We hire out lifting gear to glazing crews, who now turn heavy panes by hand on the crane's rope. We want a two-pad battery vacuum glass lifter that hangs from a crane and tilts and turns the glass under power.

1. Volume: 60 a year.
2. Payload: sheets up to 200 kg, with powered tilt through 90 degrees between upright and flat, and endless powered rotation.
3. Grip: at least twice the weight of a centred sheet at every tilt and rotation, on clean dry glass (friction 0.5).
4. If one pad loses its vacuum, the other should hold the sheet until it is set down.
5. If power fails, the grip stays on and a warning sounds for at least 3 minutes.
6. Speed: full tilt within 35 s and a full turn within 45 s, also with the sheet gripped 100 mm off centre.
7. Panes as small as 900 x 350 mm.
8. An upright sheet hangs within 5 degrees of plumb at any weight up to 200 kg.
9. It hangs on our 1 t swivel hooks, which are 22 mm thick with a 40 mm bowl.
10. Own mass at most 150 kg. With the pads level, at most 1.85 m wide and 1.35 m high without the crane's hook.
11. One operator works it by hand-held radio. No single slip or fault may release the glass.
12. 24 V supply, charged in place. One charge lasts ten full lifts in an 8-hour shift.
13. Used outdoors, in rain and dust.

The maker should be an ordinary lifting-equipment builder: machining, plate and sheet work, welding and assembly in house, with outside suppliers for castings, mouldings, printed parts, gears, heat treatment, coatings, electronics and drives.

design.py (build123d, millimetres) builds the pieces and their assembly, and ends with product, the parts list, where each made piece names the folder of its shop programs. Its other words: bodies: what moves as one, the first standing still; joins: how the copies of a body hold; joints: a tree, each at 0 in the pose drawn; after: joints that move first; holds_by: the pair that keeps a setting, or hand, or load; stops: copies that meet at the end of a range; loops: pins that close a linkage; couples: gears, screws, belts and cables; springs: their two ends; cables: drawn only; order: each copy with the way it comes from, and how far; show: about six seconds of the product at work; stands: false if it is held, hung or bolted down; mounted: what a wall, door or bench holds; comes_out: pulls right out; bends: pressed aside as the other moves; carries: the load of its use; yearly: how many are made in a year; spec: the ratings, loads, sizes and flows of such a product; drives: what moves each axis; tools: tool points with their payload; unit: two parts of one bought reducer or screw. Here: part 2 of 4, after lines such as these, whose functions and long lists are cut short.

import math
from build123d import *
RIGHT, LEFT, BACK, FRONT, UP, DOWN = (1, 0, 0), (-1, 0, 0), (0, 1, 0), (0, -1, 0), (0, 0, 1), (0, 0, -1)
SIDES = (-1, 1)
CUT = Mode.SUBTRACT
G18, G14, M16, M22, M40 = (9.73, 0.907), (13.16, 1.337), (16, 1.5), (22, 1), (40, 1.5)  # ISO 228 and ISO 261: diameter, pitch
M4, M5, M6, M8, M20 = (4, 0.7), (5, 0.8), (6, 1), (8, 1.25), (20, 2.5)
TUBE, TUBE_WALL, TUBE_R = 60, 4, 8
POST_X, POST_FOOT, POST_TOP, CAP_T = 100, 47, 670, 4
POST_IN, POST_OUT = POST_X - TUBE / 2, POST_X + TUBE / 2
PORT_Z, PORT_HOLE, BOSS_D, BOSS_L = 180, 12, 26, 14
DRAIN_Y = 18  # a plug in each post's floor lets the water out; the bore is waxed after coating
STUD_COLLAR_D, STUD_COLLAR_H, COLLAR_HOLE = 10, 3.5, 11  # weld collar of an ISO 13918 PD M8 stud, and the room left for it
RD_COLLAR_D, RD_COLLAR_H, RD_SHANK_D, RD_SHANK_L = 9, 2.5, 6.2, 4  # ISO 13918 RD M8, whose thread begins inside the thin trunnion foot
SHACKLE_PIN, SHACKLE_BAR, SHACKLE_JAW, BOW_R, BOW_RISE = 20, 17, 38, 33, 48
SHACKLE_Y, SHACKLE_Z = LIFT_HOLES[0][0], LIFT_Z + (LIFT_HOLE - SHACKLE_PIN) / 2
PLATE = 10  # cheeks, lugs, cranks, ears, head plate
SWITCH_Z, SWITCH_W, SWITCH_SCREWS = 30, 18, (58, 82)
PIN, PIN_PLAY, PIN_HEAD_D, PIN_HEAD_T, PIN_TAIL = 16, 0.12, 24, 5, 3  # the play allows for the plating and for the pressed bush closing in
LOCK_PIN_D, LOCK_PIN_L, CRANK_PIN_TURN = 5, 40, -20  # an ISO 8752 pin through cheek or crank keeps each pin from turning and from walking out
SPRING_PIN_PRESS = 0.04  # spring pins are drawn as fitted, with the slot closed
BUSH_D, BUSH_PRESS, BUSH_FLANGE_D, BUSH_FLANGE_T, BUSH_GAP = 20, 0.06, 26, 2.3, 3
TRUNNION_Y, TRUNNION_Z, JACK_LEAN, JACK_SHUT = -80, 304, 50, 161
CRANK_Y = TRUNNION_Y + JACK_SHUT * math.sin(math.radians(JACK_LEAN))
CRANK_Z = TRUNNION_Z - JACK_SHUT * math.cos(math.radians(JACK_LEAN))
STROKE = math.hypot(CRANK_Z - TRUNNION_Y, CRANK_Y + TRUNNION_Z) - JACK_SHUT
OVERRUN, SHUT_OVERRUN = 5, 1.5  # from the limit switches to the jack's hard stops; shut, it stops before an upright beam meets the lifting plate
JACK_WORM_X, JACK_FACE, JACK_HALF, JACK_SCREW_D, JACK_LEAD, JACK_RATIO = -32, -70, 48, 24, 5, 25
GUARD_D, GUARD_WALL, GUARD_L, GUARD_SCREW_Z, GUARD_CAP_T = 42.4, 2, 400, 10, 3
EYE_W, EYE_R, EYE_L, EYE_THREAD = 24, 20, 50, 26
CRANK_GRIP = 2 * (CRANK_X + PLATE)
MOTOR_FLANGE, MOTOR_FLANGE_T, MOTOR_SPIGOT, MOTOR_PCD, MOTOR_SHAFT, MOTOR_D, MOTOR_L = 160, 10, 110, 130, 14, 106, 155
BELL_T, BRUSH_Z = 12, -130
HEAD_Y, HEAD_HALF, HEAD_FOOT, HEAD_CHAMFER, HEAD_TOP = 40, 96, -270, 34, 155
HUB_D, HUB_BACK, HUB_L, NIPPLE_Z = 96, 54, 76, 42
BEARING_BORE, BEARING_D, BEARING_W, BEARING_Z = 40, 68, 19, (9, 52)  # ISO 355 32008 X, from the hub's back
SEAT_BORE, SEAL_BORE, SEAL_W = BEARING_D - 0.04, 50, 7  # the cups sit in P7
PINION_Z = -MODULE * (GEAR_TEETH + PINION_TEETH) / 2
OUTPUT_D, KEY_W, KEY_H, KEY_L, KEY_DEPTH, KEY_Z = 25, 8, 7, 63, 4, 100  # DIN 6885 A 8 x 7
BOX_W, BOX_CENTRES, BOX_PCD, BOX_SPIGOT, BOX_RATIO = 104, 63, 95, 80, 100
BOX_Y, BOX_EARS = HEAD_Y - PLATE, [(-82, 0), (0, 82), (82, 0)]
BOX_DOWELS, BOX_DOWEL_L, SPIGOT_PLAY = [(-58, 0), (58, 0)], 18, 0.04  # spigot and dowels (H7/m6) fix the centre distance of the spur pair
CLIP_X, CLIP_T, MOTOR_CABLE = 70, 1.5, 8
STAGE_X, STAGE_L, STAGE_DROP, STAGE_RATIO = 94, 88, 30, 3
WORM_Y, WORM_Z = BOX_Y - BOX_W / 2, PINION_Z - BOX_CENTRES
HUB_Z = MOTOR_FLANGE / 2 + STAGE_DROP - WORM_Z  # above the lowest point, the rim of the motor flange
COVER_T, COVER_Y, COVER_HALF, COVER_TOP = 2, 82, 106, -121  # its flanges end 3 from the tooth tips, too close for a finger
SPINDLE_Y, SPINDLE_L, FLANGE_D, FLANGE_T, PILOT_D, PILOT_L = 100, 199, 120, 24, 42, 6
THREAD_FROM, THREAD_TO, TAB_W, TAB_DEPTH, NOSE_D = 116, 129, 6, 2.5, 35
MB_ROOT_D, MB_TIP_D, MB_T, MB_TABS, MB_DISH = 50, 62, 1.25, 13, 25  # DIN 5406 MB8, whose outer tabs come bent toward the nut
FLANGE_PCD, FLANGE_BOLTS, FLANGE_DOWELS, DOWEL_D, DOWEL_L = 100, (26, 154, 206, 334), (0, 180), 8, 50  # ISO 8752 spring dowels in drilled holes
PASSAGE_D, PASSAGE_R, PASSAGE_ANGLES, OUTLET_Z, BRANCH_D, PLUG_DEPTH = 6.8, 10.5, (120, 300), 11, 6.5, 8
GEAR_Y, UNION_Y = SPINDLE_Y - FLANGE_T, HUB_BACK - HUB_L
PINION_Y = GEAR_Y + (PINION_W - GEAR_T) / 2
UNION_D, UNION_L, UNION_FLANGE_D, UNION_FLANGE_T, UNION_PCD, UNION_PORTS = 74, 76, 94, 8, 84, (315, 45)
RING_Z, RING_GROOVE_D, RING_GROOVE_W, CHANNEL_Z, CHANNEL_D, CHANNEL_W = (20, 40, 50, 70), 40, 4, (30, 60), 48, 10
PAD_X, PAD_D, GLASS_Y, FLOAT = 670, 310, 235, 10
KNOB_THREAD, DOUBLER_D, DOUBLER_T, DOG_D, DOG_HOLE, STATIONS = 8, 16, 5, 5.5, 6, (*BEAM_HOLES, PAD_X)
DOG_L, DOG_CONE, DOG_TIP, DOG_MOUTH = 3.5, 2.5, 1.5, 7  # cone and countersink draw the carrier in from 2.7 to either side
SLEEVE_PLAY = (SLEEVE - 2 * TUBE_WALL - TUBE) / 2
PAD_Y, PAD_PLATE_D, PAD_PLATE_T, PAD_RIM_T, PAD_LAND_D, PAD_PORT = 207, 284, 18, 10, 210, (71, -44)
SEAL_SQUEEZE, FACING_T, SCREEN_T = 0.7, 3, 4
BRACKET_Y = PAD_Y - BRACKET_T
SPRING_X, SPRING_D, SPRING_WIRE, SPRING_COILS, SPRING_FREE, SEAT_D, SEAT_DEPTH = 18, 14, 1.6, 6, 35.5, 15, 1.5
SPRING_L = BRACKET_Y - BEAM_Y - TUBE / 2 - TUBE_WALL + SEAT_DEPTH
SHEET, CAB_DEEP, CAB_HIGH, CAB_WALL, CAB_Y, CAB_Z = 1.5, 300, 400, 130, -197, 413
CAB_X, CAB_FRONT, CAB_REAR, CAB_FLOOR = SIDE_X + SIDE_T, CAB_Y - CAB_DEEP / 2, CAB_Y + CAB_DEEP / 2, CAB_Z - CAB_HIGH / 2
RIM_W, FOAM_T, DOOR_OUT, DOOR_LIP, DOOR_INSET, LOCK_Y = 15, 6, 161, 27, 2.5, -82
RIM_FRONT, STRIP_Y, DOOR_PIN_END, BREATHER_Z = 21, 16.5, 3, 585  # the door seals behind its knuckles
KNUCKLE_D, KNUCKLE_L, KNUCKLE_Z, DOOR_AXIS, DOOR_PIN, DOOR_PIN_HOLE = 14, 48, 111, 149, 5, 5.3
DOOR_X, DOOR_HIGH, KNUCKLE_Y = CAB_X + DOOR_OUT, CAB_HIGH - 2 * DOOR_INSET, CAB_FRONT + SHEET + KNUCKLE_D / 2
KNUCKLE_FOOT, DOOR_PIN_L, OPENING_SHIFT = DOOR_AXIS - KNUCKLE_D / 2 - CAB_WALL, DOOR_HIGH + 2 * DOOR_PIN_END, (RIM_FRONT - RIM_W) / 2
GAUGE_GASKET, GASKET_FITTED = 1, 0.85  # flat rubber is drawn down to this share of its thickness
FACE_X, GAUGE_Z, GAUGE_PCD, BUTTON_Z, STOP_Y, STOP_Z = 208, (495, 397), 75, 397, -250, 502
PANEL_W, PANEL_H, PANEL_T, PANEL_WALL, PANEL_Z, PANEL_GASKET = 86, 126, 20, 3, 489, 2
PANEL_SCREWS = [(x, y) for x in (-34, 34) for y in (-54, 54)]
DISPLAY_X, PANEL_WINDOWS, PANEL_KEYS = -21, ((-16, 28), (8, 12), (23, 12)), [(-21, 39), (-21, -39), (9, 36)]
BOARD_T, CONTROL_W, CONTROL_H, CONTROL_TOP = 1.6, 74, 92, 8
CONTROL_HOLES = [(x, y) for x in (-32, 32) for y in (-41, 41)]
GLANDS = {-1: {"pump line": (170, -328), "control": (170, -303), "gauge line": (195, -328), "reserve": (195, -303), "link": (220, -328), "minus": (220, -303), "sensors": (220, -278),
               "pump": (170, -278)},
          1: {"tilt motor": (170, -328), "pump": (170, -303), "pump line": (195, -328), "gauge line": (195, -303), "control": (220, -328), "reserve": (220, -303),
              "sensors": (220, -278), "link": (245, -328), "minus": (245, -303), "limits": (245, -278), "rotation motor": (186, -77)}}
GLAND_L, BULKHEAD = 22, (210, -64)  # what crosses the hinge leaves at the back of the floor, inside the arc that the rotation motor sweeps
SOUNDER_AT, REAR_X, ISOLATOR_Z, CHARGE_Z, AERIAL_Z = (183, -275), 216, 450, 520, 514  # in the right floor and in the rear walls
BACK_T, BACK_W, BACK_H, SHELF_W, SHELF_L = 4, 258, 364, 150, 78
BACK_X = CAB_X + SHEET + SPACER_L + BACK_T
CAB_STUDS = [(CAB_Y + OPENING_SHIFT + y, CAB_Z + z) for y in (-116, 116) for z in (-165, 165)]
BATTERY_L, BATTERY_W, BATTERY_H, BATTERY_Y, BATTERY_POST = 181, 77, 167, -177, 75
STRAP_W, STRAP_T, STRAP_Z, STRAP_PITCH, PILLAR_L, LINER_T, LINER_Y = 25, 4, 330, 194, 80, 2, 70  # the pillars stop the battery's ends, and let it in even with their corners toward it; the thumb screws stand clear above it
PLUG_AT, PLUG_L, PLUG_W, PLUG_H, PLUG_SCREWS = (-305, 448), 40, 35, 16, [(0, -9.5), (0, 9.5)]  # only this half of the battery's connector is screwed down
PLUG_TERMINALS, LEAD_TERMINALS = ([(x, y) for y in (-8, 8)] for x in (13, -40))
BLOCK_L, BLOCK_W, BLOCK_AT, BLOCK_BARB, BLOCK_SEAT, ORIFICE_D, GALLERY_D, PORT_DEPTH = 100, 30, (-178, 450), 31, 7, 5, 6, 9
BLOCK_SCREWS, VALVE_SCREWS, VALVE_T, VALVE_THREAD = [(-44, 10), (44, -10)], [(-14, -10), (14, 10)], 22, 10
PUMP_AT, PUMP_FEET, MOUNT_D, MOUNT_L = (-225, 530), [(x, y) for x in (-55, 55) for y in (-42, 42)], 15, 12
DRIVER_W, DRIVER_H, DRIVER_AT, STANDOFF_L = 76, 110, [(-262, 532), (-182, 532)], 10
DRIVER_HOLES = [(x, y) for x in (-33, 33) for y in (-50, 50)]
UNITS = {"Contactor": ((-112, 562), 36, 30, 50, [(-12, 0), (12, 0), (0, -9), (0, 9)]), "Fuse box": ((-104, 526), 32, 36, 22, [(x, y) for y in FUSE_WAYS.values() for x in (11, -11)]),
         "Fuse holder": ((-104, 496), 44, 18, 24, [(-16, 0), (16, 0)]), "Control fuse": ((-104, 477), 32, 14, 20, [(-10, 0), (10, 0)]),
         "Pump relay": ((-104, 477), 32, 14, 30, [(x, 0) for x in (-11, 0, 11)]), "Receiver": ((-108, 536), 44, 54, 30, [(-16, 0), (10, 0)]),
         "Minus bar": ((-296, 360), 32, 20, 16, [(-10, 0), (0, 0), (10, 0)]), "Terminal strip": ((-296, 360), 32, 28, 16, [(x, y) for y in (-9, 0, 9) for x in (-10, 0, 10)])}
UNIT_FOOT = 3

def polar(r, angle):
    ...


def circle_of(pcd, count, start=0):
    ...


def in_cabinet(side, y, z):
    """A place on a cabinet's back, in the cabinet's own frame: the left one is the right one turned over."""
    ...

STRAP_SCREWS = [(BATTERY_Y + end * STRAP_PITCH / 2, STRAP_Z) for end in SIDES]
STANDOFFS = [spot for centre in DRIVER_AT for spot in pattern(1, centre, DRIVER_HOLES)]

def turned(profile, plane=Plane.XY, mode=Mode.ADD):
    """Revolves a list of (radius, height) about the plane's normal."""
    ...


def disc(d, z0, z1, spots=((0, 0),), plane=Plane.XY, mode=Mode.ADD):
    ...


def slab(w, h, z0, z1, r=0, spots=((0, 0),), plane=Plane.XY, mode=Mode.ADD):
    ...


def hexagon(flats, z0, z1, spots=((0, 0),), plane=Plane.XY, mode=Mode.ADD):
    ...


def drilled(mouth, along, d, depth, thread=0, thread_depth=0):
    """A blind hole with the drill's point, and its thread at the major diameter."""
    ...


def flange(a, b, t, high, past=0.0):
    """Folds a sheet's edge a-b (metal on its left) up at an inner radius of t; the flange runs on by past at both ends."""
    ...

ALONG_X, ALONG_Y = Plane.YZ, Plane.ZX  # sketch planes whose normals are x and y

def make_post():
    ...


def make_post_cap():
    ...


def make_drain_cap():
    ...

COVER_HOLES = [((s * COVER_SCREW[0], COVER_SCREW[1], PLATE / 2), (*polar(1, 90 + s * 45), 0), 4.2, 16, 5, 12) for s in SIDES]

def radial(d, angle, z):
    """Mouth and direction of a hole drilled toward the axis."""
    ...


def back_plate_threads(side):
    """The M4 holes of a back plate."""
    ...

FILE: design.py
def back_plate(side):
    x, fold = BATTERY_Y - CAB_Y, -side * (BACK_H / 2 - 2 * BACK_T)
    with BuildPart() as plate:
        slab(BACK_W, BACK_H, 0, BACK_T, 5, [(OPENING_SHIFT, 0)])
        slab(SHELF_W, 20, 0, BACK_T, spots=[(x, fold - side * 10)], mode=CUT)
        slab(4, 20, 0, BACK_T, 1.5, [(x + s * (SHELF_W / 2 + 2), fold - side * 6) for s in SIDES], mode=CUT)  # bend reliefs
        flange((x - side * SHELF_W / 2, fold), (x + side * SHELF_W / 2, fold), BACK_T, SHELF_L)  # battery shelf
        disc(9, 0, BACK_T, [in_cabinet(side, *stud) for stud in CAB_STUDS], mode=CUT)
        disc(4, 0, BACK_T, back_plate_threads(side), mode=CUT)
        disc(6, 0, BACK_T, [in_cabinet(side, *pillar) for pillar in STRAP_SCREWS], mode=CUT)
        if side > 0:
            disc(4.2, 0, BACK_T, [in_cabinet(side, *spot) for spot in STANDOFFS], mode=CUT)
    return plate.part


def make_left_back_plate():
    return back_plate(-1)


def make_right_back_plate():
    return back_plate(1)


def make_battery_strap():
    with BuildPart() as strap:
        slab(STRAP_PITCH + 20, STRAP_W, 0, STRAP_T, 5)
        disc(7, 0, STRAP_T, [(s * STRAP_PITCH / 2, 0) for s in SIDES], mode=CUT)
    return strap.part


def make_battery_liner():
    with BuildPart() as liner:
        slab(STRAP_W, STRAP_W, 0, LINER_T, 2)  # the strap clamps the battery between these
    return liner.part


# The front gallery joins check valve, reserve and valve; the rear one valve, pad switch, gauge and filter
BLOCK_HOLES = [hole for s in SIDES for hole in (
    ((s * BLOCK_L / 2, 0, BLOCK_W / 2), (-s, 0, 0), 8.8, PORT_DEPTH + 2, G18[0], PORT_DEPTH),
    ((s * BLOCK_L / 2, 0, BLOCK_W / 2), (-s, 0, 0), GALLERY_D, BLOCK_L / 2 - BLOCK_SEAT + 3),
    ((s * BLOCK_BARB, 0, BLOCK_W), DOWN, 8.8, BLOCK_W / 2 + 1, G18[0], PORT_DEPTH),
    ((s * BLOCK_SEAT, 0, BLOCK_W), DOWN, ORIFICE_D, BLOCK_W / 2))] + [((x, y, BLOCK_W), DOWN, 3.3, VALVE_THREAD + 3, 4, VALVE_THREAD) for x, y in VALVE_SCREWS]


def make_valve_block():
    with BuildPart() as block:
        slab(BLOCK_L, BLOCK_W, 0, BLOCK_W)
        disc(4.5, 0, BLOCK_W, BLOCK_SCREWS, mode=CUT)
        for hole in BLOCK_HOLES:
            drilled(*hole)
    return block.part


def make_panel_case():
    ceiling = PANEL_T - PANEL_WALL
    with BuildPart() as case:
        slab(PANEL_W, PANEL_H, 0, PANEL_T, 8)
        fillet(case.edges().group_by(Axis.Z)[-1], 2)
        slab(PANEL_W - 2 * PANEL_WALL, PANEL_H - 2 * PANEL_WALL, 0, ceiling, 5, mode=CUT)
        slab(13, 13, 0, ceiling, 5, PANEL_SCREWS)
        disc(4.5, 0, PANEL_T, PANEL_SCREWS, mode=CUT)
        disc(9, ceiling, PANEL_T, PANEL_SCREWS, mode=CUT)
        disc(7, CONTROL_TOP, ceiling, CONTROL_HOLES)  # board posts
        disc(2.3, CONTROL_TOP, ceiling + 1, CONTROL_HOLES, mode=CUT)
        for y, high in PANEL_WINDOWS:
            slab(22, high, ceiling, PANEL_T, 1, [(DISPLAY_X, y)], mode=CUT)
        slab(10, 10, ceiling, PANEL_T, 1, PANEL_KEYS, mode=CUT)
    return case.part


def make_panel_gasket():
    with BuildPart() as gasket:
        slab(PANEL_W + 7, PANEL_H + 8, 0, PANEL_GASKET, 10)
        slab(PANEL_W - 10, CONTROL_H, 0, PANEL_GASKET, 4, mode=CUT)
        disc(4.5, 0, PANEL_GASKET, PANEL_SCREWS, mode=CUT)
    return gasket.part


def make_gauge_gasket():
    with BuildPart() as gasket:
        add(make_ring(64, 85, GAUGE_GASKET))
        disc(3.4, 0, GAUGE_GASKET, circle_of(GAUGE_PCD, 3, 90), mode=CUT)
    return gasket.part


def make_panel_window():
    with BuildPart() as window:
        slab(30, 63, 0, SHEET, 2)
    return window.part


def bare_board(w, h, holes):
    with BuildPart() as board:
        slab(w, h, 0, BOARD_T)
        disc(3.2, 0, BOARD_T, holes, mode=CUT)
    return board.part


def make_controller_board():
    return bare_board(CONTROL_W, CONTROL_H, CONTROL_HOLES)


def make_driver_board():
    return bare_board(DRIVER_W, DRIVER_H, DRIVER_HOLES)


# ---------------------------------------------------------------- bought: standard parts

FLATS = {3: 5.5, 4: 7, 5: 8, 6: 10, 8: 13, 16: 24}


def make_ring(bore, d, length):
    with BuildPart() as ring:
        disc(d, 0, length)
        if bore:
            disc(bore, 0, length, mode=CUT)
    return ring.part


def make_cap_screw(d, length):
    head, key = {4: (7, 3), 5: (8.5, 4), 6: (10, 5), 10: (16, 8)}[d]
    with BuildPart() as screw:
        disc(head, 0, d)
        chamfer(screw.edges().sort_by(Axis.Z)[-1], d / 10)
        disc(d, -length, 0)
        hexagon(key, d / 2, d, mode=CUT)
    return screw.part


def make_thumb_screw():
    with BuildPart() as screw:
        turned([(0, -12), (3, -12), (3, 0), (6, 0), (6, 10), (12, 10), (12, 15), (0, 15)])  # DIN 464 M6x12
    return screw.part


def make_battery_pillar():
    with BuildPart() as pillar:
        hexagon(FLATS[6], 0, PILLAR_L)
        disc(6, -8, 0)
        disc(6, PILLAR_L - 12, PILLAR_L, mode=CUT)
    return pillar.part


def make_weld_stud(length):
    with BuildPart() as stud:
        turned([(0, 0), (STUD_COLLAR_D / 2, 0), (STUD_COLLAR_D / 2, 1 - STUD_COLLAR_H), (M8[0] / 2, -STUD_COLLAR_H), (M8[0] / 2, -length), (0, -length)])
    return stud.part


def make_foot_stud(length):
    with BuildPart() as stud:
        disc(RD_COLLAR_D, -RD_COLLAR_H, 0)
        disc(RD_SHANK_D, -RD_SHANK_L, -RD_COLLAR_H)
        disc(M8[0], -length, -RD_SHANK_L)
    return stud.part


def make_spring_pin(d, length):
    r, bore = (d + SPRING_PIN_PRESS) / 2, 0.3 * d
    with BuildPart() as pin:
        turned([(bore, 0), (r - 0.4, 0), (r, 1.5), (r, length - 1.5), (r - 0.4, length), (bore, length)])
    return pin.part


def make_flange_dowel():
    with BuildPart() as dowel:
        disc(DOWEL_D, 0, BOX_DOWEL_L)
        chamfer(dowel.edges().filter_by(GeomType.CIRCLE), 0.8)
    return dowel.part


def make_cable_clip():
    r = MOTOR_CABLE / 2 + 0.1
    with BuildPart() as clip:
        slab(CLIP_X - 41.5, 15, 0, CLIP_T, spots=[((CLIP_X + 41.5) / 2, 0)])
        disc(2 * (r + CLIP_T), -7.5, 7.5, [(r + CLIP_T, CLIP_X)], ALONG_Y)
        disc(2 * r, -7.5, 7.5, [(r + CLIP_T, CLIP_X)], ALONG_Y, CUT)
        disc(8.4, 0, CLIP_T, [(BOX_PCD / 2, 0)], mode=CUT)
    return clip.part


def make_hex_bolt(length):
    with BuildPart() as bolt:
        hexagon(FLATS[8], 0, 5.3)
        disc(8, -length, 0)
    return bolt.part


def make_countersunk_screw(length):
    with BuildPart() as screw:
        turned([(0, 0), (8.95, 0), (4, -4.95), (4, -length), (0, -length)])
        hexagon(5, -3.5, 0, mode=CUT)
    return screw.part


def make_pan_screw(d, length):
    head, high = {2.9: (5.6, 2.4), 3: (5.6, 2.4), 4: (8, 3.1), 5: (9.5, 3.7)}[d]
    with BuildPart() as screw:
        disc(head, 0, high)
        fillet(screw.edges().sort_by(Axis.Z)[-1], high / 2)
        disc(d, -length, 0)
        slab(0.9 * d, d / 5, high / 2, high, mode=CUT)
        slab(d / 5, 0.9 * d, high / 2, high, mode=CUT)
    return screw.part


def make_threaded_rod(length, key=0, d=8):
    with BuildPart() as rod:
        disc(d, -length, 0)
        if key:
            hexagon(key, -3, 0, mode=CUT)
    return rod.part


def make_nut(d, high, collar=0, flats=0):
    with BuildPart() as nut:
        hexagon(flats or FLATS[d], 0, high)
        if collar:
            disc(0.9 * FLATS[d], high, collar)
        disc(d, 0, high + collar, mode=CUT)
    return nut.part


def make_clip(groove, d, t):
    with BuildPart() as clip:
        add(make_ring(groove, d, t))
        slab(d, 0.85 * groove, 0, t, spots=[(d / 2, 0)], mode=CUT)
    return clip.part


def make_key():
    with BuildPart() as key:
        with BuildSketch():
            SlotOverall(KEY_L, KEY_W)
        extrude(amount=KEY_H)
    return key.part


def make_bearing_cup():
    with BuildPart() as cup:
        turned([(28, 0), (BEARING_D / 2 - 1, 0), (BEARING_D / 2, 1), (BEARING_D / 2, 14.5), (31.7, 14.5)])
    return cup.part


def make_bearing_cone():
    with BuildPart() as cone:
        turned([(BEARING_BORE / 2, 0), (27.95, 0), (31.65, 14.5), (27, 16), (27, BEARING_W), (BEARING_BORE / 2 + 1, BEARING_W), (BEARING_BORE / 2, BEARING_W - 1)])
    return cone.part


def make_lip_seal():
    r0, r1 = SEAL_BORE / 2, BEARING_D / 2
    with BuildPart() as seal:
        turned([(r0 + 1, 0), (r1, 0), (r1, SEAL_W), (r1 - 2, SEAL_W), (r1 - 2, 2), (r0 + 2.5, 2), (r0 + 2, 6), (r0, 6), (r0, 4)])
    return seal.part


def make_lock_nut():
    with BuildPart() as nut:  # DIN 981 KM8
        turned([(M40[0] / 2, 0), (25, 0), (29, 2), (29, 9), (M40[0] / 2, 9)])
        slab(6, 6, 0, 9, spots=circle_of(59, 4), mode=CUT)
    return nut.part


def make_tab_washer():
    bore, root, tip, folded = M40[0] / 2 + 0.1, MB_ROOT_D / 2, MB_TIP_D / 2, 27.3
    rise = (tip - root) * math.tan(math.radians(MB_DISH))
    with BuildPart() as washer:  # DIN 5406 MB8, one tab folded into the nut
        turned([(bore, 0), (root, 0), (tip, rise), (tip, rise + MB_T), (root, MB_T), (bore, MB_T)])
        with BuildSketch() as gaps:
            with PolarLocations(root + 0.5, MB_TABS, 180 / MB_TABS):
                Rectangle(tip - root, TAB_W + 1, align=(Align.MIN, Align.CENTER))
            with Locations((folded, 0)):
                Rectangle(tip - root, 2 * TAB_W, align=(Align.MIN, Align.CENTER))
        extrude(gaps.sketch, rise + MB_T, mode=CUT)
        slab(3, TAB_W - 0.2, 0, MB_T, spots=[(M40[0] / 2 - TAB_DEPTH + 1.7, 0)])
        slab(MB_T, 5.8, MB_T, 6, spots=[(folded, 0)])
    return washer.part


def make_o_ring():
    with BuildPart() as ring:
        Torus(NOSE_D / 2 + 1.5, 1.5)
    return ring.part


def make_grease_nipple():
    with BuildPart() as nipple:
        turned([(0, -5), (3, -5), (3, 4), (2.2, 7), (3.2, 9), (3.2, 10), (1.5, 12), (0, 12)])
        hexagon(9, 0, 4)
    return nipple.part


def make_pad_spring():
    return make_ring(SPRING_D - 2 * SPRING_WIRE, SPRING_D, SPRING_L)


def make_clamp_knob():
    with BuildPart() as knob:
        turned([(0, -20), (DOG_D / 2, -20), (DOG_D / 2, -20 - DOG_L), (DOG_TIP / 2, -20 - DOG_L - DOG_CONE), (0, -20 - DOG_L - DOG_CONE)])
        turned([(0, -20), (KNOB_THREAD / 2, -20), (KNOB_THREAD / 2, 0), (9, 0), (9, 3), (20, 4), (20, 12), (17, 14), (0, 14)])
        disc(10, 0, 14, circle_of(45, 7), mode=CUT)
    return knob.part


def make_hose_strap():
    half, rear = TUBE / 2, TUBE / 2 + 14
    with BuildPart() as strap:
        with BuildSketch() as loop:
            Polygon((-half, -half), (half, -half), (rear, -22), (rear, 22), (half, half), (-half, half), align=None)
            inside = fillet(loop.vertices(), TUBE_R)
            offset(amount=2)
            add(inside, mode=CUT)
        extrude(amount=12, both=True)
        slab(2, 22, -4, 4, spots=[(-half - 3, -10)])  # buckle
    return strap.part


# ---------------------------------------------------------------- bought: rigging

HOOK_R, HOOK_BAR = 31, 22


def make_crane_hook():
    with BuildPart() as hook:
        with BuildSketch(Plane.XZ):
            with Locations((0, HOOK_R)):
                Circle(HOOK_BAR / 2)
        revolve(axis=Axis((0, 0, 0), LEFT), revolution_arc=255)
        turned([(0, 24), (9, 24), (9, 57), (19, 57), (22, 61), (22, 129), (19, 133), (7, 133), (7, 154), (0, 154)])  # shank, swivel and rope socket
        turned([(21, 64), (23, 64), (23, 65), (21, 65)], mode=CUT)  # seam of the swivel's end cap
        for d, angle, z in ((8, 225, 124), (3, 270, 124), (3, 295, 74)):
            drilled(*radial(44, angle, z), d, 4)  # grub screws
    return hook.part


def make_shackle_bow():
    eye = (SHACKLE_JAW + SHACKLE_BAR) / 2
    x, z = polar(BOW_R, -20)
    with BuildPart() as bow:
        with BuildLine(Plane.XZ) as path:
            crown = ThreePointArc((x, BOW_RISE + z), (0, BOW_RISE + BOW_R), (-x, BOW_RISE + z))
            TangentArc(crown @ 0, (eye, 14), tangent=-(crown % 0))
            TangentArc(crown @ 1, (-eye, 14), tangent=crown % 1)
        with BuildSketch(Plane(path.wire() @ 0, z_dir=path.wire() % 0)):
            Circle(SHACKLE_BAR / 2)
        sweep(path=path.wire())
        for s in SIDES:
            turned([(0, -10), (18, -10), (22, -6), (22, 6), (18, 10), (0, 10)], ALONG_X.offset(s * eye))
        disc(SHACKLE_PIN, -50, 0, plane=ALONG_X, mode=CUT)
        disc(SHACKLE_PIN + 0.5, 0, 50, plane=ALONG_X, mode=CUT)
    return bow.part


SHACKLE_HALF = (SHACKLE_JAW + SHACKLE_BAR) / 2 + 10


def make_shackle_pin():
    with BuildPart() as pin:
        hexagon(27, 0, 11)
        disc(SHACKLE_PIN, -2 * SHACKLE_HALF - 10, 0)
    return pin.part


# ---------------------------------------------------------------- bought: motor, screw jack and helical-worm gearbox

def make_motor_stator():
    r = MOTOR_D / 2
    with BuildPart() as stator:
        turned([(9.5, 3), (MOTOR_SPIGOT / 2, 3), (MOTOR_SPIGOT / 2, 0), (MOTOR_FLANGE / 2, 0), (MOTOR_FLANGE / 2, 2 - MOTOR_FLANGE_T), (MOTOR_FLANGE / 2 - 2, -MOTOR_FLANGE_T),
                (r + 2, -MOTOR_FLANGE_T), (r, -14), (r, -40), (r - 3, -40), (r - 3, -44), (r - 1, -44), (r - 1, -110), (r, -110), (r, 4 - MOTOR_L), (r - 3, 1 - MOTOR_L),
                (38, 1 - MOTOR_L), (37, -MOTOR_L), (17.5, -MOTOR_L), (17.5, -140), (47, -140), (47, -108), (34, -108), (34, -46), (47, -46), (47, -14), (17.5, -14), (17.5, -3), (9.5, -3)])
        disc(9, -MOTOR_FLANGE_T, 0, circle_of(MOTOR_PCD, 4, 45), mode=CUT)
        for x, y in circle_of(2, 4, 45):
            slab(36, 38, r - 4, r + 1, plane=Plane((0, 0, BRUSH_Z), UP, (x, y, 0)), mode=CUT)  # seats of the brush covers
        disc(14, r - 2, r + 3, [(0, BRUSH_Z)], ALONG_X)  # lead outlet
        slab(8, 14, r - 3, r + 4, 1, [(0, -70)], ALONG_X)  # saddle for a cable tie
        slab(4, 8, -MOTOR_L, 8 - MOTOR_L, spots=[(x, s * r) for x in (-4, 4) for s in SIDES], mode=CUT)  # notches in the end shield
        with BuildSketch(Plane.XY.offset(-MOTOR_FLANGE_T)):
            with PolarLocations(r + 6, 4):
                Rectangle(6, 16)
        extrude(amount=4, mode=CUT)  # drain pockets
    return stator.part


def make_brush_cover():
    with BuildPart() as cover:
        slab(36, 38, 0, 14, 5)
        fillet(cover.edges().group_by(Axis.Z)[-1], 3)
        slab(28, 1.5, 13, 14, spots=[(0, y) for y in (-9, 0, 9)], mode=CUT)  # flutes
    return cover.part


def motor_shaft(plane=Plane.XY, mode=Mode.ADD):
    disc(MOTOR_SHAFT, 0, 30, plane=plane, mode=mode)
    slab(4, 5, 0, 30, spots=[(MOTOR_SHAFT / 2, 0)], plane=plane, mode=mode)  # 5 x 5 key


def make_motor_rotor():
    with BuildPart() as rotor:
        turned([(0, 0), (7.48, 0), (7.48, -14.1), (10, -14.1), (10, -28), (28, -32), (33, -46), (33, -108), (28, -116), (18, -118), (18, -138), (10, -138), (10, -139.9), (7.48, -139.9), (7.48, -152), (0, -152)])
        motor_shaft()
    return rotor.part


def motor_bell(plane, hole):
    """The IEC flange that a motor bolts to; the plane's normal points into the gear case."""
    disc(MOTOR_FLANGE, 0, BELL_T, plane=plane)
    disc(MOTOR_SPIGOT, 0, 4, plane=plane, mode=CUT)
    disc(hole, 0, BELL_T, circle_of(MOTOR_PCD, 4, 45), plane, CUT)


JACK_INPUT = Plane((JACK_WORM_X, JACK_FACE, 0), RIGHT, BACK)
LIMIT_SEAT, LIMIT_H, LIMIT_SCREWS = Plane((38, -6, 28), BACK, RIGHT), 26, [(-27, 0), (27, 0)]


def make_jack_housing():
    shoulder, nose = POST_IN - BUSH_GAP, SCREW_SHOULDER + SHUT_OVERRUN
    with BuildPart() as housing:
        slab(100, 112, -JACK_HALF, JACK_HALF, 8, [(-12, 6)])
        slab(110, 5, JACK_HALF - 1.5, JACK_HALF, spots=[(-12, y) for y in (-26, 26, 40)], mode=CUT)
        hexagon(10, JACK_HALF, JACK_HALF + 5, [(x, y) for x in (-53, 29) for y in (-14, 53)])  # cover bolts
        disc(GUARD_D - 2 * GUARD_WALL - 0.4, JACK_HALF, JACK_HALF + 2 * GUARD_SCREW_Z)
        disc(44, nose, -JACK_HALF)  # nose with guide bush and wiper; the eye's nut stops on it
        disc(24, -shoulder, shoulder, plane=ALONG_X)
        disc(PIN - PIN_PLAY, -POST_IN - PLATE - 2, POST_IN + PLATE + 2, plane=ALONG_X)  # trunnions
        disc(58, BELL_T, 24, plane=JACK_INPUT)
        motor_bell(JACK_INPUT, 8)
        turned([(0, nose), (12.05, nose), (12.05, -24), (16, -24), (16, -23), (23.5, -23), (23.5, -13), (25, -13), (25, 13), (23.5, 13), (23.5, 23), (16, 23), (16, 24), (12.05, 24), (12.05, 100), (0, 100)], mode=CUT)
        turned([(0, 0), (14, 0), (14, 42), (9, 42), (9, 98), (14, 98), (14, 106), (8, 106), (8, 108), (0, 108)], JACK_INPUT, CUT)
        disc(5, -GUARD_D / 2, GUARD_D / 2, [(JACK_HALF + GUARD_SCREW_Z, 0)], ALONG_Y, CUT)
        disc(4, -11, 0, LIMIT_SCREWS, LIMIT_SEAT, CUT)
    return housing.part


def make_limit_box():
    with BuildPart() as box:
        slab(72, 28, 0, LIMIT_H, 6)
        fillet(box.edges().group_by(Axis.Z)[-1], 5)
        disc(4.5, 0, LIMIT_H, LIMIT_SCREWS, mode=CUT)
    return box.part


def make_jack_worm():
    with BuildPart() as worm:
        turned([(0, 5), (12, 5), (12, 33.9), (5.98, 33.9), (5.98, 50), (8, 52), (8, 88), (5.98, 90), (5.98, 106), (0, 106)])
        motor_shaft(mode=CUT)
    return worm.part


def make_jack_wheel():
    r = JACK_SCREW_D / 2 + 0.05
    with BuildPart() as wheel:
        turned([(r, -23), (14.98, -23), (14.98, -11.95), (23.8, -11.95), (23.8, 11.95), (14.98, 11.95), (14.98, 23), (r, 23)])
    return wheel.part


SCREW_SHOULDER = EYE_L + 8 - JACK_SHUT


def make_jack_screw():
    collar = JACK_HALF + 2 * GUARD_SCREW_Z + math.ceil(STROKE) + OVERRUN
    with BuildPart() as screw:
        disc(M16[0], SCREW_SHOULDER - 30, SCREW_SHOULDER)
        disc(JACK_SCREW_D, SCREW_SHOULDER, collar)
        disc(34, collar, collar + 12)  # run-out stop
    return screw.part


BOX_INPUT = Plane((0, -BOX_CENTRES, BOX_W / 2), BACK, RIGHT)


def make_gearbox_case():
    with BuildPart() as case:
        slab(132, 156, 14, BOX_W - 14, 8, [(0, -14)])
        turned([(0, -3), ((BOX_SPIGOT - SPIGOT_PLAY) / 2, -3), ((BOX_SPIGOT - SPIGOT_PLAY) / 2, 0), (55, 0), (56, 8), (66, 12), (66, BOX_W - 12), (56, BOX_W - 8), (52, BOX_W - 3), (41, BOX_W - 3), (40, BOX_W + 1), (0, BOX_W + 1)])
        disc(15, BOX_W - 10, BOX_W, circle_of(BOX_PCD, 8))
        slab(42, 12, 2, BOX_W - 2, 3, [(s * 49, y) for s in SIDES for y in (66, -96)])  # feet above and below
        slab(8, 40, 2, BOX_W - 2, 2, [(s * 66, y) for s in SIDES for y in (48, -78)])  # feet at the sides
        slab(14, 6, BOX_W - 12, BOX_W, spots=[(s * 49, y) for s in SIDES for y in (71, -101)], mode=CUT)  # bolt slots
        slab(8, 6, 0, BOX_W, spots=[(s * 49, y) for s in SIDES for y in (72, -102)], mode=CUT)  # each foot stands on two pads
        with BuildSketch(Plane.XY.offset(14)):
            for root, sole in ((62, 72), (-90, -102)):
                Polygon((15, root), (29, root), (29, sole), align=None)
                Polygon((-15, root), (-29, root), (-29, sole), align=None)
        extrude(amount=BOX_W - 28, dir=UP)  # gussets
        with BuildSketch(Plane.XY.offset(6)):
            with PolarLocations(68, 4, 45):
                Rectangle(40, 5)
        extrude(amount=BOX_W - 12)  # ribs
        slab(112, 26, 8, BOX_W - 8, 4, [(0, -72)])
        hexagon(13, BOX_W - 8, BOX_W - 2, [(-28, -72)])  # oil plug
        disc(5, BOX_W - 12, BOX_W, [(s * 46, -72) for s in SIDES], mode=CUT)
        slab(48, 3, BOX_W - 8, BOX_W - 6, 1, [(8, -73)])  # rib along the worm's barrel
        turned([(0, -70), (27, -70), (27, STAGE_X - 10), (50, STAGE_X - 10), (50, STAGE_X), (0, STAGE_X)], BOX_INPUT)
        hexagon(10, STAGE_X - 15, STAGE_X - 10, circle_of(82, 4, 45), BOX_INPUT)  # bolts of the pre-stage
        turned([(0, -3), (34, -3), (34, 30), (30, 30), (30, 35), (53, 35), (53, BOX_W - 35), (30, BOX_W - 35), (30, BOX_W - 30), (34, BOX_W - 30), (34, BOX_W + 1), (0, BOX_W + 1)], mode=CUT)
        turned([(0, -64), (23.5, -64), (23.5, -50), (15, -50), (15, 50), (23.5, 50), (23.5, 64), (15, 64), (15, STAGE_X), (0, STAGE_X)], BOX_INPUT, CUT)
        for z in (0, BOX_W - 14):
            disc(8, z, z + 14, circle_of(BOX_PCD, 8), mode=CUT)
    return case.part


def make_gearbox_wheel():
    with BuildPart() as wheel:
        disc(39.96, -2, BOX_W + 2)
        disc(50, 30.05, BOX_W - 30.05)
        disc(100, 38, BOX_W - 38)
        disc(OUTPUT_D, -2, BOX_W + 2, mode=CUT)
        slab(6.6, KEY_W, -2, BOX_W + 2, spots=[(OUTPUT_D / 2, 0)], mode=CUT)
    return wheel.part


def make_gearbox_worm():
    with BuildPart() as worm:
        disc(19.96, -63, STAGE_X + 34)
        disc(25.6, -49.95, 49.95)
        disc(44.6, STAGE_X + 34, STAGE_X + 50)  # wheel of the helical stage
    return worm.part


STAGE_INPUT = Plane((0, -STAGE_DROP, STAGE_L), (-1, 1, 0), DOWN)


def make_stage_case():
    with BuildPart() as case:
        turned([(0, 0), (50, 0), (50, 10), (43, 11), (46, 50), (40, 55), (0, 55)])
        turned([(0, BELL_T), (44, BELL_T), (40, 30), (28, STAGE_L - 10), (0, STAGE_L - 10)], STAGE_INPUT)
        slab(98, 5, 10, STAGE_L - BELL_T, spots=[(0, -12)])  # ribs
        slab(76, 5, 10, STAGE_L - BELL_T, spots=[(0, -44)])
        motor_bell(STAGE_INPUT, 9)
        disc(48, 0, 52, mode=CUT)
        turned([(0, 0), (21, 0), (21, 24), (13.5, 24), (13.5, 35), (9, 35), (9, 56), (0, 56)], STAGE_INPUT, CUT)
    return case.part


def make_stage_pinion():
    with BuildPart() as pinion:
        disc(24.96, 5, 33)
        disc(26.6, 24.05, 33)
        disc(29, 12, 14.95)
        disc(15, 33, 54)
        motor_shaft(mode=CUT)
    return pinion.part


# ---------------------------------------------------------------- bought: vacuum parts

BARB_L, ELBOW_H, ELBOW_L, TEE_X, TEE_END, FILTER_L, CHECK_L = 22, 12, 26, 16, 44, 56, 38
SPIGOT_L = 7  # thread length of the fittings


def hose_clip(d, plane):
    """A worm-drive clip round the plane's normal, with its screw on the side of the plane's y."""
    disc(d + 1.5, -3.5, 3.5, plane=plane)
    disc(6, -6, 8, [(d / 2 + 2, 0)], Plane(plane.origin, plane.y_dir, plane.x_dir))


def make_barb(thread, flats, tail, clip=False):
    with BuildPart() as barb:
        turned([(0, -SPIGOT_L), (thread[0] / 2, -SPIGOT_L), (thread[0] / 2, 0), (tail / 2, 0), (tail / 2, 9), (tail / 2 + 2, 9), (tail / 2 + 2, BARB_L), (0, BARB_L)])  # with its crimped ferrule
        hexagon(flats, 0, 6)
        if clip:
            hose_clip(tail + 4, Plane.XY.offset(BARB_L - 6))
        disc(tail - 3, -SPIGOT_L, BARB_L, mode=CUT)
    return barb.part


def side_barb(z, d, length):
    """A hose tail along +x."""
    disc(d, 0, length, [(0, z)], ALONG_X)
    disc(d / 2, 0, length, [(0, z)], ALONG_X, CUT)


def make_pad_elbow():
    with BuildPart() as elbow:
        disc(G14[0], -SPIGOT_L, 0)
        hexagon(17, 0, 4)
        disc(16, 4, ELBOW_H + 9)
        hose_clip(14, Plane((ELBOW_L - 6, 0, ELBOW_H), UP, RIGHT))
        side_barb(ELBOW_H, 14, ELBOW_L)
        disc(8, -SPIGOT_L, ELBOW_H + 5, mode=CUT)
    return elbow.part


def make_pad_screen():
    with BuildPart() as screen:  # keeps grit out of the union; its mesh is drawn as holes
        disc(G14[0], 0, SCREEN_T)
        hexagon(8, 0, SCREEN_T - 0.5, mode=CUT)
        disc(2, 0, SCREEN_T, [(0, 0), *circle_of(5.2, 6)], mode=CUT)
    return screen.part


def make_bulkhead():
    with BuildPart() as fitting:
        disc(M16[0], -8, 0)
        disc(12, -BARB_L, -8)
        hexagon(20, 0, 6)
        disc(16, 6, BARB_L)
        disc(8, -BARB_L, BARB_L, mode=CUT)
    return fitting.part


def make_reserve_tee():
    with BuildPart() as tee:
        disc(G14[0], -SPIGOT_L, 0)
        slab(20, 20, 0, TEE_X + 12, 3)
        disc(14, TEE_X + 12, TEE_END + 7)
        side_barb(TEE_END, 10, BARB_L)
        disc(G18[0], 2, 10, [(0, TEE_X)], ALONG_X, CUT)  # vacuum switch
        disc(G18[0], -10, 10, [(TEE_X, 0)], ALONG_Y, CUT)  # drain cock below, plug above
        disc(7, -SPIGOT_L, TEE_END + 3, mode=CUT)
    return tee.part


def make_vacuum_switch():
    with BuildPart() as switch:
        turned([(0, -5), (G18[0] / 2, -5), (G18[0] / 2, 6), (17, 6), (17, 40), (13, 46), (0, 46)])
        hexagon(17, 0, 6)
    return switch.part


def make_tee_plug():
    with BuildPart() as plug:
        disc(G18[0], -5, 0)
        hexagon(14, 0, 5)
    return plug.part


def make_drain_plug():
    with BuildPart() as plug:
        turned([(0, -CAP_T), (G18[0] / 2, -CAP_T), (G18[0] / 2, 0), (7, 0), (7, 3), (0, 3)])
        hexagon(5, -1, 3, mode=CUT)
    return plug.part


SWITCH_TEE_L, SWITCH_TEE_TAIL, PAD_SWITCH_L = 22, 10, 38


def make_switch_tee():
    with BuildPart() as tee:
        disc(G18[0], -SPIGOT_L, 0)
        hexagon(14, 0, SWITCH_TEE_L)
        side_barb(SWITCH_TEE_TAIL, 8, BARB_L)
        disc(G18[0], SWITCH_TEE_L - 6, SWITCH_TEE_L, mode=CUT)
        disc(5, -SPIGOT_L, SWITCH_TEE_L, mode=CUT)
    return tee.part


def make_pad_switch():
    with BuildPart() as switch:
        turned([(0, -5), (G18[0] / 2, -5), (G18[0] / 2, 5), (12, 5), (12, PAD_SWITCH_L - 4), (8, PAD_SWITCH_L), (0, PAD_SWITCH_L)])
        hexagon(14, 0, 5)
    return switch.part

def make_drain_cock():
    with BuildPart() as cock:
        add(make_tee_plug())
        turned([(0, 5), (7, 5), (7, 22), (3, 26), (3, 32), (5, 32), (5, 38), (0, 38)])
    return cock.part


def make_check_valve():
    with BuildPart() as valve:
        disc(G18[0], -SPIGOT_L, 0)
        hexagon(17, 0, 28)
        disc(14, 28, CHECK_L + 7)
        side_barb(CHECK_L, 10, BARB_L)
        disc(6, -SPIGOT_L, CHECK_L + 3, mode=CUT)
    return valve.part


def make_filter():
    with BuildPart() as body:
        disc(G18[0], -SPIGOT_L, 0)
        disc(14, 0, FILTER_L + 7)
        slab(24, 24, 8, 38, 2)
        turned([(0, 12), (12, 12), (12, 32), (8, 36), (0, 36)], Plane((0, 0, 23), z_dir=RIGHT))  # screw-on bowl
        side_barb(FILTER_L, 12, BARB_L)
        disc(6.5, -SPIGOT_L, FILTER_L + 4, mode=CUT)
    return body.part


VALVE_H = 56


def make_solenoid_valve():
    with BuildPart() as valve:
        slab(38, BLOCK_W, 0, VALVE_T, 2)
        disc(25, VALVE_T, VALVE_H - 6)  # coil
        slab(14, 14, VALVE_H - 6, VALVE_H, 2)  # plug
        disc(4.5, 0, VALVE_T, VALVE_SCREWS, mode=CUT)
        disc(ORIFICE_D, 0, 10, [(s * BLOCK_SEAT, 0) for s in SIDES], mode=CUT)
        slab(2 * BLOCK_SEAT + 6, 6, 8, 14, 2, mode=CUT)  # open between reserve and pad while the coil is off
    return valve.part


PUMP_H, PUMP_PORTS, PUMP_LEAD = 62, [(48, 14), (48, -14)], (-55, 0)  # inlet, then exhaust


def make_pump():
    with BuildPart() as pump:
        slab(16, 100, 0, UNIT_FOOT, 4, [(x, 0) for x, _ in PUMP_FEET[::2]])
        slab(64, 64, UNIT_FOOT, 42, 8, [(40, 0)])  # crankcase
        slab(70, 70, 42, 52, 14, [(40, 0)])  # diaphragm head
        disc(7, 52, 55, [(40 + x, y) for x, y in circle_of(74, 4, 45)])
        disc(52, -75, 10, [(0, 28)], ALONG_X)  # motor
        disc(15, 50, PUMP_H, PUMP_PORTS + [PUMP_LEAD])
        disc(G18[0], PUMP_H - PORT_DEPTH, PUMP_H, PUMP_PORTS, mode=CUT)
        disc(4.5, 0, UNIT_FOOT, PUMP_FEET, mode=CUT)
    return pump.part


def make_pump_tee():
    with BuildPart() as tee:
        disc(G18[0], -SPIGOT_L, ELBOW_H + 6)
        hexagon(14, 0, 5)
        disc(8, -BARB_L, BARB_L, [(0, ELBOW_H)], ALONG_X)
        disc(5, -BARB_L, BARB_L, [(0, ELBOW_H)], ALONG_X, CUT)
        disc(6, -SPIGOT_L, ELBOW_H + 3, mode=CUT)
    return tee.part


def make_pump_elbow():
    with BuildPart() as elbow:
        disc(G18[0], -SPIGOT_L, ELBOW_H + 6)
        hexagon(14, 0, 5)
        side_barb(ELBOW_H, 9, BARB_L)
        disc(6, -SPIGOT_L, ELBOW_H + 3, mode=CUT)
    return elbow.part


EXHAUST_X, EXHAUST_Z = BACK_X + MOUNT_L + PUMP_H + ELBOW_H, PUMP_AT[1] - PUMP_PORTS[1][1]


def make_silencer():
    with BuildPart() as silencer:
        turned([(0, -BARB_L), (4, -BARB_L), (4, -8), (M16[0] / 2, -8), (M16[0] / 2, 4), (6, 10), (0, 10)])
        hexagon(20, 0, 4)
        disc(5, -BARB_L, 10, mode=CUT)
    return silencer.part


def make_rubber_mount():
    with BuildPart() as mount:
        disc(MOUNT_D, 0, MOUNT_L)
        disc(4, -6, 0)
        disc(4, MOUNT_L - 7, MOUNT_L, mode=CUT)
    return mount.part


GAUGE_STEM, GAUGE_TAIL = 34, 14


def make_gauge_case():
    with BuildPart() as case:
        turned([(0, -GAUGE_STEM - 6), (6, -GAUGE_STEM - 6), (6, -22), (31.5, -22), (31.5, 0), (42.5, 0), (42.5, 1), (41.5, 2), (34, 2), (32, 8), (27.5, 8), (27.5, 7), (29, 7), (29, 5), (27, 5), (27, 1), (28, 1), (28, 0), (1, 0), (1, -6), (0, -6)])
        disc(3.6, 0, 2, circle_of(GAUGE_PCD, 3, 270), mode=CUT)
        side_barb(-GAUGE_STEM, 8, GAUGE_TAIL)
    return case.part


def make_gauge_dial():
    with BuildPart() as dial:
        add(make_ring(2, 56, 1))
        with BuildSketch(Plane.XY.offset(1)):
            with PolarLocations(23, 11, -45, 270, endpoint=True):
                Rectangle(6, 1)
            with PolarLocations(24.5, 10, -31.5, 270):
                Rectangle(3, 0.6)
        extrude(amount=-0.4, mode=CUT)
    return dial.part


def make_gauge_needle():
    with BuildPart() as needle:
        with BuildSketch(Plane.XY.offset(1.5)):
            Polygon((-8, -1.5), (23, -0.4), (23, 0.4), (-8, 1.5), align=None)
        extrude(amount=0.6)
        disc(6, 0, 3.8)
        disc(2, -7, 0)
    return needle.part


# ---------------------------------------------------------------- bought: electric parts and door locks

def make_battery():
    with BuildPart() as battery:
        slab(BATTERY_W, BATTERY_L, 0, BATTERY_H, 5)
        fillet(battery.edges().group_by(Axis.Z)[0], 3.5)
        slab(12, 12, BATTERY_H, BATTERY_H + 10, 1, [(0, s * BATTERY_POST) for s in SIDES])
    return battery.part


def make_unit(name):
    _, length, width, high, terminals = UNITS[name]
    with BuildPart() as unit:
        slab(length + 22, 12, 0, UNIT_FOOT, 3)
        slab(length, width, 0, high - 4, 3)
        hexagon(6, high - 4, high, terminals)
        if "fuse" in name.lower():
            slab(11, 4, high - 4, high, 1, sorted({(0, y) for _, y in terminals}))  # fuses
        disc(4.5, 0, UNIT_FOOT, [(s * (length / 2 + 6), 0) for s in SIDES], mode=CUT)
    return unit.part


def make_battery_plug():
    with BuildPart() as plug:
        slab(PLUG_L, PLUG_W, 0, PLUG_H, 2)
        hexagon(6, PLUG_H, PLUG_H + 2, PLUG_TERMINALS)
        slab(12, PLUG_W - 5, 3, PLUG_H - 3, spots=[(6 - PLUG_L / 2, 0)], mode=CUT)
        disc(4.5, 0, PLUG_H, PLUG_SCREWS, mode=CUT)
    return plug.part


def make_lead_plug():
    with BuildPart() as plug:  # the half on the battery's leads, which pulls out downward
        slab(33, PLUG_W, 0.5, PLUG_H, 2, [(-PLUG_L / 2 - 16.5, 0)])
        slab(12, PLUG_W - 5, 3, PLUG_H - 3, spots=[(6 - PLUG_L / 2, 0)])
        hexagon(6, PLUG_H, PLUG_H + 2, LEAD_TERMINALS)
    return plug.part


ISOLATOR_DEPTH, ISOLATOR_STUDS, CHARGE_DEPTH, SOUNDER_DEPTH = 34, [(0, -10), (0, 10)], 25, 18


def make_isolator():
    with BuildPart() as isolator:
        disc(40, 6 - ISOLATOR_DEPTH, -SHEET)
        hexagon(8, -ISOLATOR_DEPTH, 6 - ISOLATOR_DEPTH, ISOLATOR_STUDS)
        disc(M22[0], -SHEET, 10)
        slab(6, 20, 10, 28, 2)  # key
    return isolator.part


def make_charging_socket():
    with BuildPart() as socket:
        turned([(0, -CHARGE_DEPTH), (10, -CHARGE_DEPTH), (10, -12), (M22[0] / 2, -12), (M22[0] / 2, 0), (14.5, 0), (14.5, 3), (12, 3), (12, 12), (11, 13), (0, 13)])  # with its cap on
    return socket.part


def make_sounder():
    with BuildPart() as sounder:
        turned([(0, -SOUNDER_DEPTH), (10, -SOUNDER_DEPTH), (10, -12), (M22[0] / 2, -12), (M22[0] / 2, 0), (14.5, 0), (14.5, 6), (13, 8), (0, 8)])
        disc(3, 3, 8, [(0, 0), *circle_of(13, 6)], mode=CUT)
    return sounder.part


def make_aerial():
    with BuildPart() as aerial:
        turned([(0, -8), (M16[0] / 2, -8), (M16[0] / 2, 4), (6, 14), (4, 84), (3, 86), (0, 86)])  # a quarter wave at 868 MHz
        hexagon(20, 0, 4)
    return aerial.part


SWITCH_H = 68


def make_tilt_switch():
    with BuildPart() as switch:
        slab(SWITCH_W, 20, 0, SWITCH_H - 8, 2)
        turned([(0, SWITCH_H - 8), (7, SWITCH_H - 8), (4, SWITCH_H), (0, SWITCH_H)])
        disc(4.5, -SWITCH_W, SWITCH_W, [(0, z - SWITCH_Z) for z in SWITCH_SCREWS], ALONG_X, CUT)
        disc(6, -11, 0, [(10, 0)], ALONG_Y)  # lamp
    return switch.part


def make_gland():
    with BuildPart() as gland:
        turned([(5, -8), (M16[0] / 2, -8), (M16[0] / 2, 16), (9.5, 16), (9, 20), (7, GLAND_L), (5, GLAND_L)])
        hexagon(20, 0, 4)
        hexagon(20, 6, 16)
        disc(10, 0, GLAND_L, mode=CUT)
    return gland.part


def make_breather():
    with BuildPart() as breather:
        turned([(0, -8), (M16[0] / 2, -8), (M16[0] / 2, 6), (9.5, 6), (9, 9), (0, 9)])
        hexagon(20, 0, 3)
        disc(10, -8, 6, mode=CUT)
        slab(20, 7, 3, 6, mode=CUT)
    return breather.part


BUTTON_DEPTH = 30
BUTTON_BODY = [(0, -BUTTON_DEPTH), (10, -BUTTON_DEPTH), (10, -12), (M22[0] / 2, -12), (M22[0] / 2, 0), (14.5, 0)]


def make_green_button():
    with BuildPart() as button:
        turned([*BUTTON_BODY, (14.5, 7), (13, 9), (11.5, 9), (11.5, 12), (9, 13), (0, 13.5)])
    return button.part


def make_stop_button():
    with BuildPart() as button:
        turned([*BUTTON_BODY, (14.5, 12), (11, 13), (11, 19), (19, 21), (19, 27), (14, 31), (0, 32)])
    return button.part


def make_panel_key():
    with BuildPart() as key:
        slab(6, 6, 0, 4)
        disc(3.5, 4, 8)
    return key.part


def make_key_cap():
    with BuildPart() as cap:
        slab(14, 14, -1.2, 0, 1)  # sealing flange
        disc(10, -1.2, -0.4, mode=CUT)  # leaves a diaphragm 0.4 thick and 3 wide, too soft to hold the switch down at any tolerance
        disc(4, -0.8, 1.8)
        slab(9, 9, 1.8, PANEL_WALL + 1, 1)
    return cap.part


def make_digit():
    with BuildPart() as digit:
        slab(19, 12.4, 0, 3.8)
        slab(1.2, 5, 3.6, 3.8, spots=[(x, 0) for x in (-6.5, 0, 6.5)], mode=CUT)
        slab(5, 1.2, 3.6, 3.8, spots=[(x, y) for x in (-3.2, 3.2) for y in (-3.5, 3.5)], mode=CUT)
    return digit.part


DIGITS = [(DISPLAY_X, PANEL_WINDOWS[0][0] + s * 6.8) for s in SIDES]
LOCK_GRIP, TONGUE_T = DOOR_OUT - CAB_WALL + SHEET, 3


def make_lock_body():
    with BuildPart() as body:
        turned([(5, -24), (M16[0] / 2, -24), (M16[0] / 2, 0), (11, 0), (10, 3), (5, 3)])
    return body.part


def make_lock_core():
    with BuildPart() as core:
        turned([(0, 5), (7, 5), (7, 3.05), (4.95, 3.05), (4.95, -24.05), (7, -24.05), (7, -LOCK_GRIP), (0, -LOCK_GRIP)])
        slab(14, 2, 3.5, 5, mode=CUT)
        slab(7, 7, -LOCK_GRIP - TONGUE_T + 0.2, -LOCK_GRIP, 1)  # square drive of the tongue
        disc(4, -LOCK_GRIP - TONGUE_T, 7 - LOCK_GRIP, mode=CUT)
    return core.part


TONGUE_L, TONGUE_W, RAMP_H, RAMP_ANGLE = 40, 20, 2.2, 25  # its ramps draw the door onto the gasket


def make_lock_tongue():
    run = RAMP_H / math.tan(math.radians(RAMP_ANGLE))
    with BuildPart() as tongue:
        slab(TONGUE_L, TONGUE_W, 0, TONGUE_T, 6, [(10, 0)])
        slab(7.2, 7.2, 0, TONGUE_T, 0.5, mode=CUT)
        with BuildSketch(ALONG_X):
            Polygon((TONGUE_W / 2 - run, 0), (TONGUE_W / 2, 0), (TONGUE_W / 2, RAMP_H), align=None)
            mirror(about=Plane.YZ)
        extrude(amount=TONGUE_L, both=True, mode=CUT)
    return tongue.part


# ---------------------------------------------------------------- places

def spot(x, y, z):
    return [x, y, HUB_Z + z]


def at(x, y, z, up=UP, along=None):
    return Location(Plane(origin=spot(x, y, z), x_dir=along, z_dir=up))


def facing(x, y, z):
    """The piece's z points at the operator."""
    return at(x, y, z, FRONT, RIGHT)


def outward(side, x, y, z, along=BACK):
    """The piece's z points away from the mast."""
    return at(side * x, y, z, (side, 0, 0), along)


def inward(side, x, y, z):
    return at(side * x, y, z, (-side, 0, 0), BACK)


def unit_place(name, side=1):
    return outward(side, BACK_X, *UNITS[name][0])


def upright(side, x, t, y=0, z=0):
    """A plate of thickness t whose inner face is x from the middle."""
    return at(x if side > 0 else -x - t, y, z, RIGHT, BACK)


def port(d, angle, z):
    mouth, along = radial(d, angle, z)
    return Location(Plane(mouth, UP, -Vector(along)))


FLIP = Rot(180, 0, 0)
JACK = at(0, TRUNNION_Y, TRUNNION_Z, UP, RIGHT) * Rot(JACK_LEAN, 0, 0)
GEARBOX, STAGE = facing(0, BOX_Y, PINION_Z), at(STAGE_X, WORM_Y, WORM_Z, RIGHT, BACK)
MOTORS = TILT_MOTOR, ROTATION_MOTOR = JACK * Location(JACK_INPUT), STAGE * Location(STAGE_INPUT)
HUB, SPINDLE, UNION, PINION = (at(0, y, z, FRONT, DOWN) for y, z in ((HUB_BACK, 0), (SPINDLE_Y, 0), (UNION_Y, 0), (PINION_Y, PINION_Z)))
BEARINGS = HUB * Pos(0, 0, BEARING_Z[0] + BEARING_W) * FLIP, HUB * Pos(0, 0, BEARING_Z[1])
SHAFT_ENDS = SPINDLE * Pos(0, 0, SPINDLE_L), GEARBOX * Pos(0, 0, BOX_W + 2)
UNION_BARBS = [UNION * port(UNION_D, angle, z) for angle, z in zip(UNION_PORTS, CHANNEL_Z)]
SPINDLE_BARBS = [SPINDLE * port(FLANGE_D, angle, OUTLET_Z) for angle in PASSAGE_ANGLES]
GUARD_SCREWS = [JACK * port(GUARD_D, angle, JACK_HALF + GUARD_SCREW_Z) for angle in (270, 90)]
COVER_SCREWS = [facing(0, HEAD_Y + PLATE, 0) * Location(Plane(mouth, UP, -Vector(along))) * Pos(0, 0, COVER_T) for mouth, along, *_ in COVER_HOLES]
PADS = [at(s * PAD_X, PAD_Y, 0, BACK, (-s, 0, 0)) for s in SIDES]
CARRIERS = [facing(s * PAD_X, BRACKET_Y, 0) for s in SIDES]
SPRINGS = [carrier * Pos(s * SPRING_X, -SLEEVE_PLAY) for carrier in CARRIERS for s in SIDES]
ELBOWS = [at(s * (PAD_X - PAD_PORT[0]), PAD_Y, s * PAD_PORT[1], FRONT, (0, 0, -s)) for s in SIDES]
CABINETS = [outward(s, CAB_X, CAB_Y, CAB_Z) for s in SIDES]
LOCKS = [outward(s, DOOR_X, LOCK_Y, CAB_Z) for s in SIDES]
DOOR_PINS = [at(s * (CAB_X + DOOR_AXIS), KNUCKLE_Y, CAB_Z + DOOR_PIN_L / 2, UP, BACK) for s in SIDES]
STRAPS = [outward(s, BACK_X + PILLAR_L, BATTERY_Y, STRAP_Z) for s in SIDES]
PLUGS = [outward(s, BACK_X, *PLUG_AT, UP) for s in SIDES]
BLOCKS = [outward(s, BACK_X, *BLOCK_AT) for s in SIDES]
SWITCH_TEES = [block * Pos(BLOCK_BARB, 0, BLOCK_W) for block in BLOCKS]
FILTERS = [at(s * (BACK_X + BLOCK_W / 2), BLOCK_AT[0] + BLOCK_L / 2, BLOCK_AT[1], BACK, DOWN) for s in SIDES]
ISOLATOR, CHARGING_SOCKET, AERIAL = (at(x, CAB_REAR, z, BACK, RIGHT) for x, z in ((REAR_X, ISOLATOR_Z), (REAR_X, CHARGE_Z), (-REAR_X, AERIAL_Z)))
SOUNDER = at(*SOUNDER_AT, CAB_FLOOR, DOWN, RIGHT)
CRANK_PIN = at(CRANK_GRIP / 2, CRANK_Y, CRANK_Z, LEFT, (0, *polar(1, CRANK_PIN_TURN)))
HINGE_PINS = [inward(s, POST_OUT + PLATE, 0, 0) for s in SIDES]
LOCK_PINS = [pin * Location(Plane((-LOCK_PIN_L / 2, 0, PLATE / 2), UP, RIGHT)) for pin in (*HINGE_PINS, CRANK_PIN)]
PUMP = outward(-1, BACK_X + MOUNT_L, *PUMP_AT)
PUMP_INLET, PUMP_OUTLET = (PUMP * Pos(x, y, PUMP_H) for x, y in PUMP_PORTS)
SILENCER = at(-EXHAUST_X, CAB_REAR, EXHAUST_Z, BACK, RIGHT)
DRIVERS = [outward(1, BACK_X - BACK_T + STANDOFF_L, *centre) for centre in DRIVER_AT]
GAUGES = [facing(-FACE_X, CAB_FRONT - GASKET_FITTED * GAUGE_GASKET, z) for z in GAUGE_Z]
GAUGE_SEATS, PANEL_SEAT = [facing(-FACE_X, CAB_FRONT, z) for z in GAUGE_Z], facing(FACE_X, CAB_FRONT, PANEL_Z)
BREATHERS = [at(s * FACE_X, CAB_REAR, BREATHER_Z, BACK, RIGHT) for s in SIDES]
PANEL = facing(FACE_X, CAB_FRONT - GASKET_FITTED * PANEL_GASKET, PANEL_Z)
BUTTONS = GREEN_BUTTON, STOP_BUTTON = facing(FACE_X, CAB_FRONT, BUTTON_Z), outward(1, DOOR_X, STOP_Y, STOP_Z)
GLAND_PLACES = [at(s * x, y, CAB_FLOOR, DOWN, RIGHT) for s in SIDES for x, y in GLANDS[s].values()]
BULKHEADS = [at(s * BULKHEAD[0], BULKHEAD[1], CAB_FLOOR, DOWN, RIGHT) for s in SIDES]
TEE_ROOT = POST_OUT + BOSS_L
HOOK_Z = SHACKLE_Z + BOW_RISE + BOW_R - SHACKLE_BAR / 2 + HOOK_R - HOOK_BAR / 2
BEHIND_SHEET = Pos(0, 0, -SHEET) * FLIP


def each(piece, places):
    return [place * piece for place in places]


def spread(place, spots, z=0):
    return [place * Pos(x, y, z) for x, y in spots]


if __name__ == "__main__":
    motor_bolts = circle_of(MOTOR_PCD, 4, 45)
    assembly = Compound(children=[
        at(0, SHACKLE_Y, HOOK_Z, UP, RIGHT) * make_crane_hook(),  # Crane hook-1
        at(0, SHACKLE_Y, SHACKLE_Z, UP, RIGHT) * make_shackle_bow(),  # Shackle bow-1
        outward(1, SHACKLE_HALF, SHACKLE_Y, SHACKLE_Z) * make_shackle_pin(),  # Shackle pin-1

        *each(make_post(), [at(s * POST_X, 0, 0, UP, (s, 0, 0)) for s in SIDES]),  # Post
        *each(make_post_cap(), [at(s * POST_X, 0, POST_TOP, UP, RIGHT) for s in SIDES]),  # Post cap
        *each(make_drain_cap(), [at(s * POST_X, 0, POST_FOOT - CAP_T, UP, RIGHT) for s in SIDES]),  # Drain cap
        *each(make_drain_plug(), [at(s * POST_X, DRAIN_Y, POST_FOOT - CAP_T, DOWN, RIGHT) for s in SIDES]),  # Drain plug
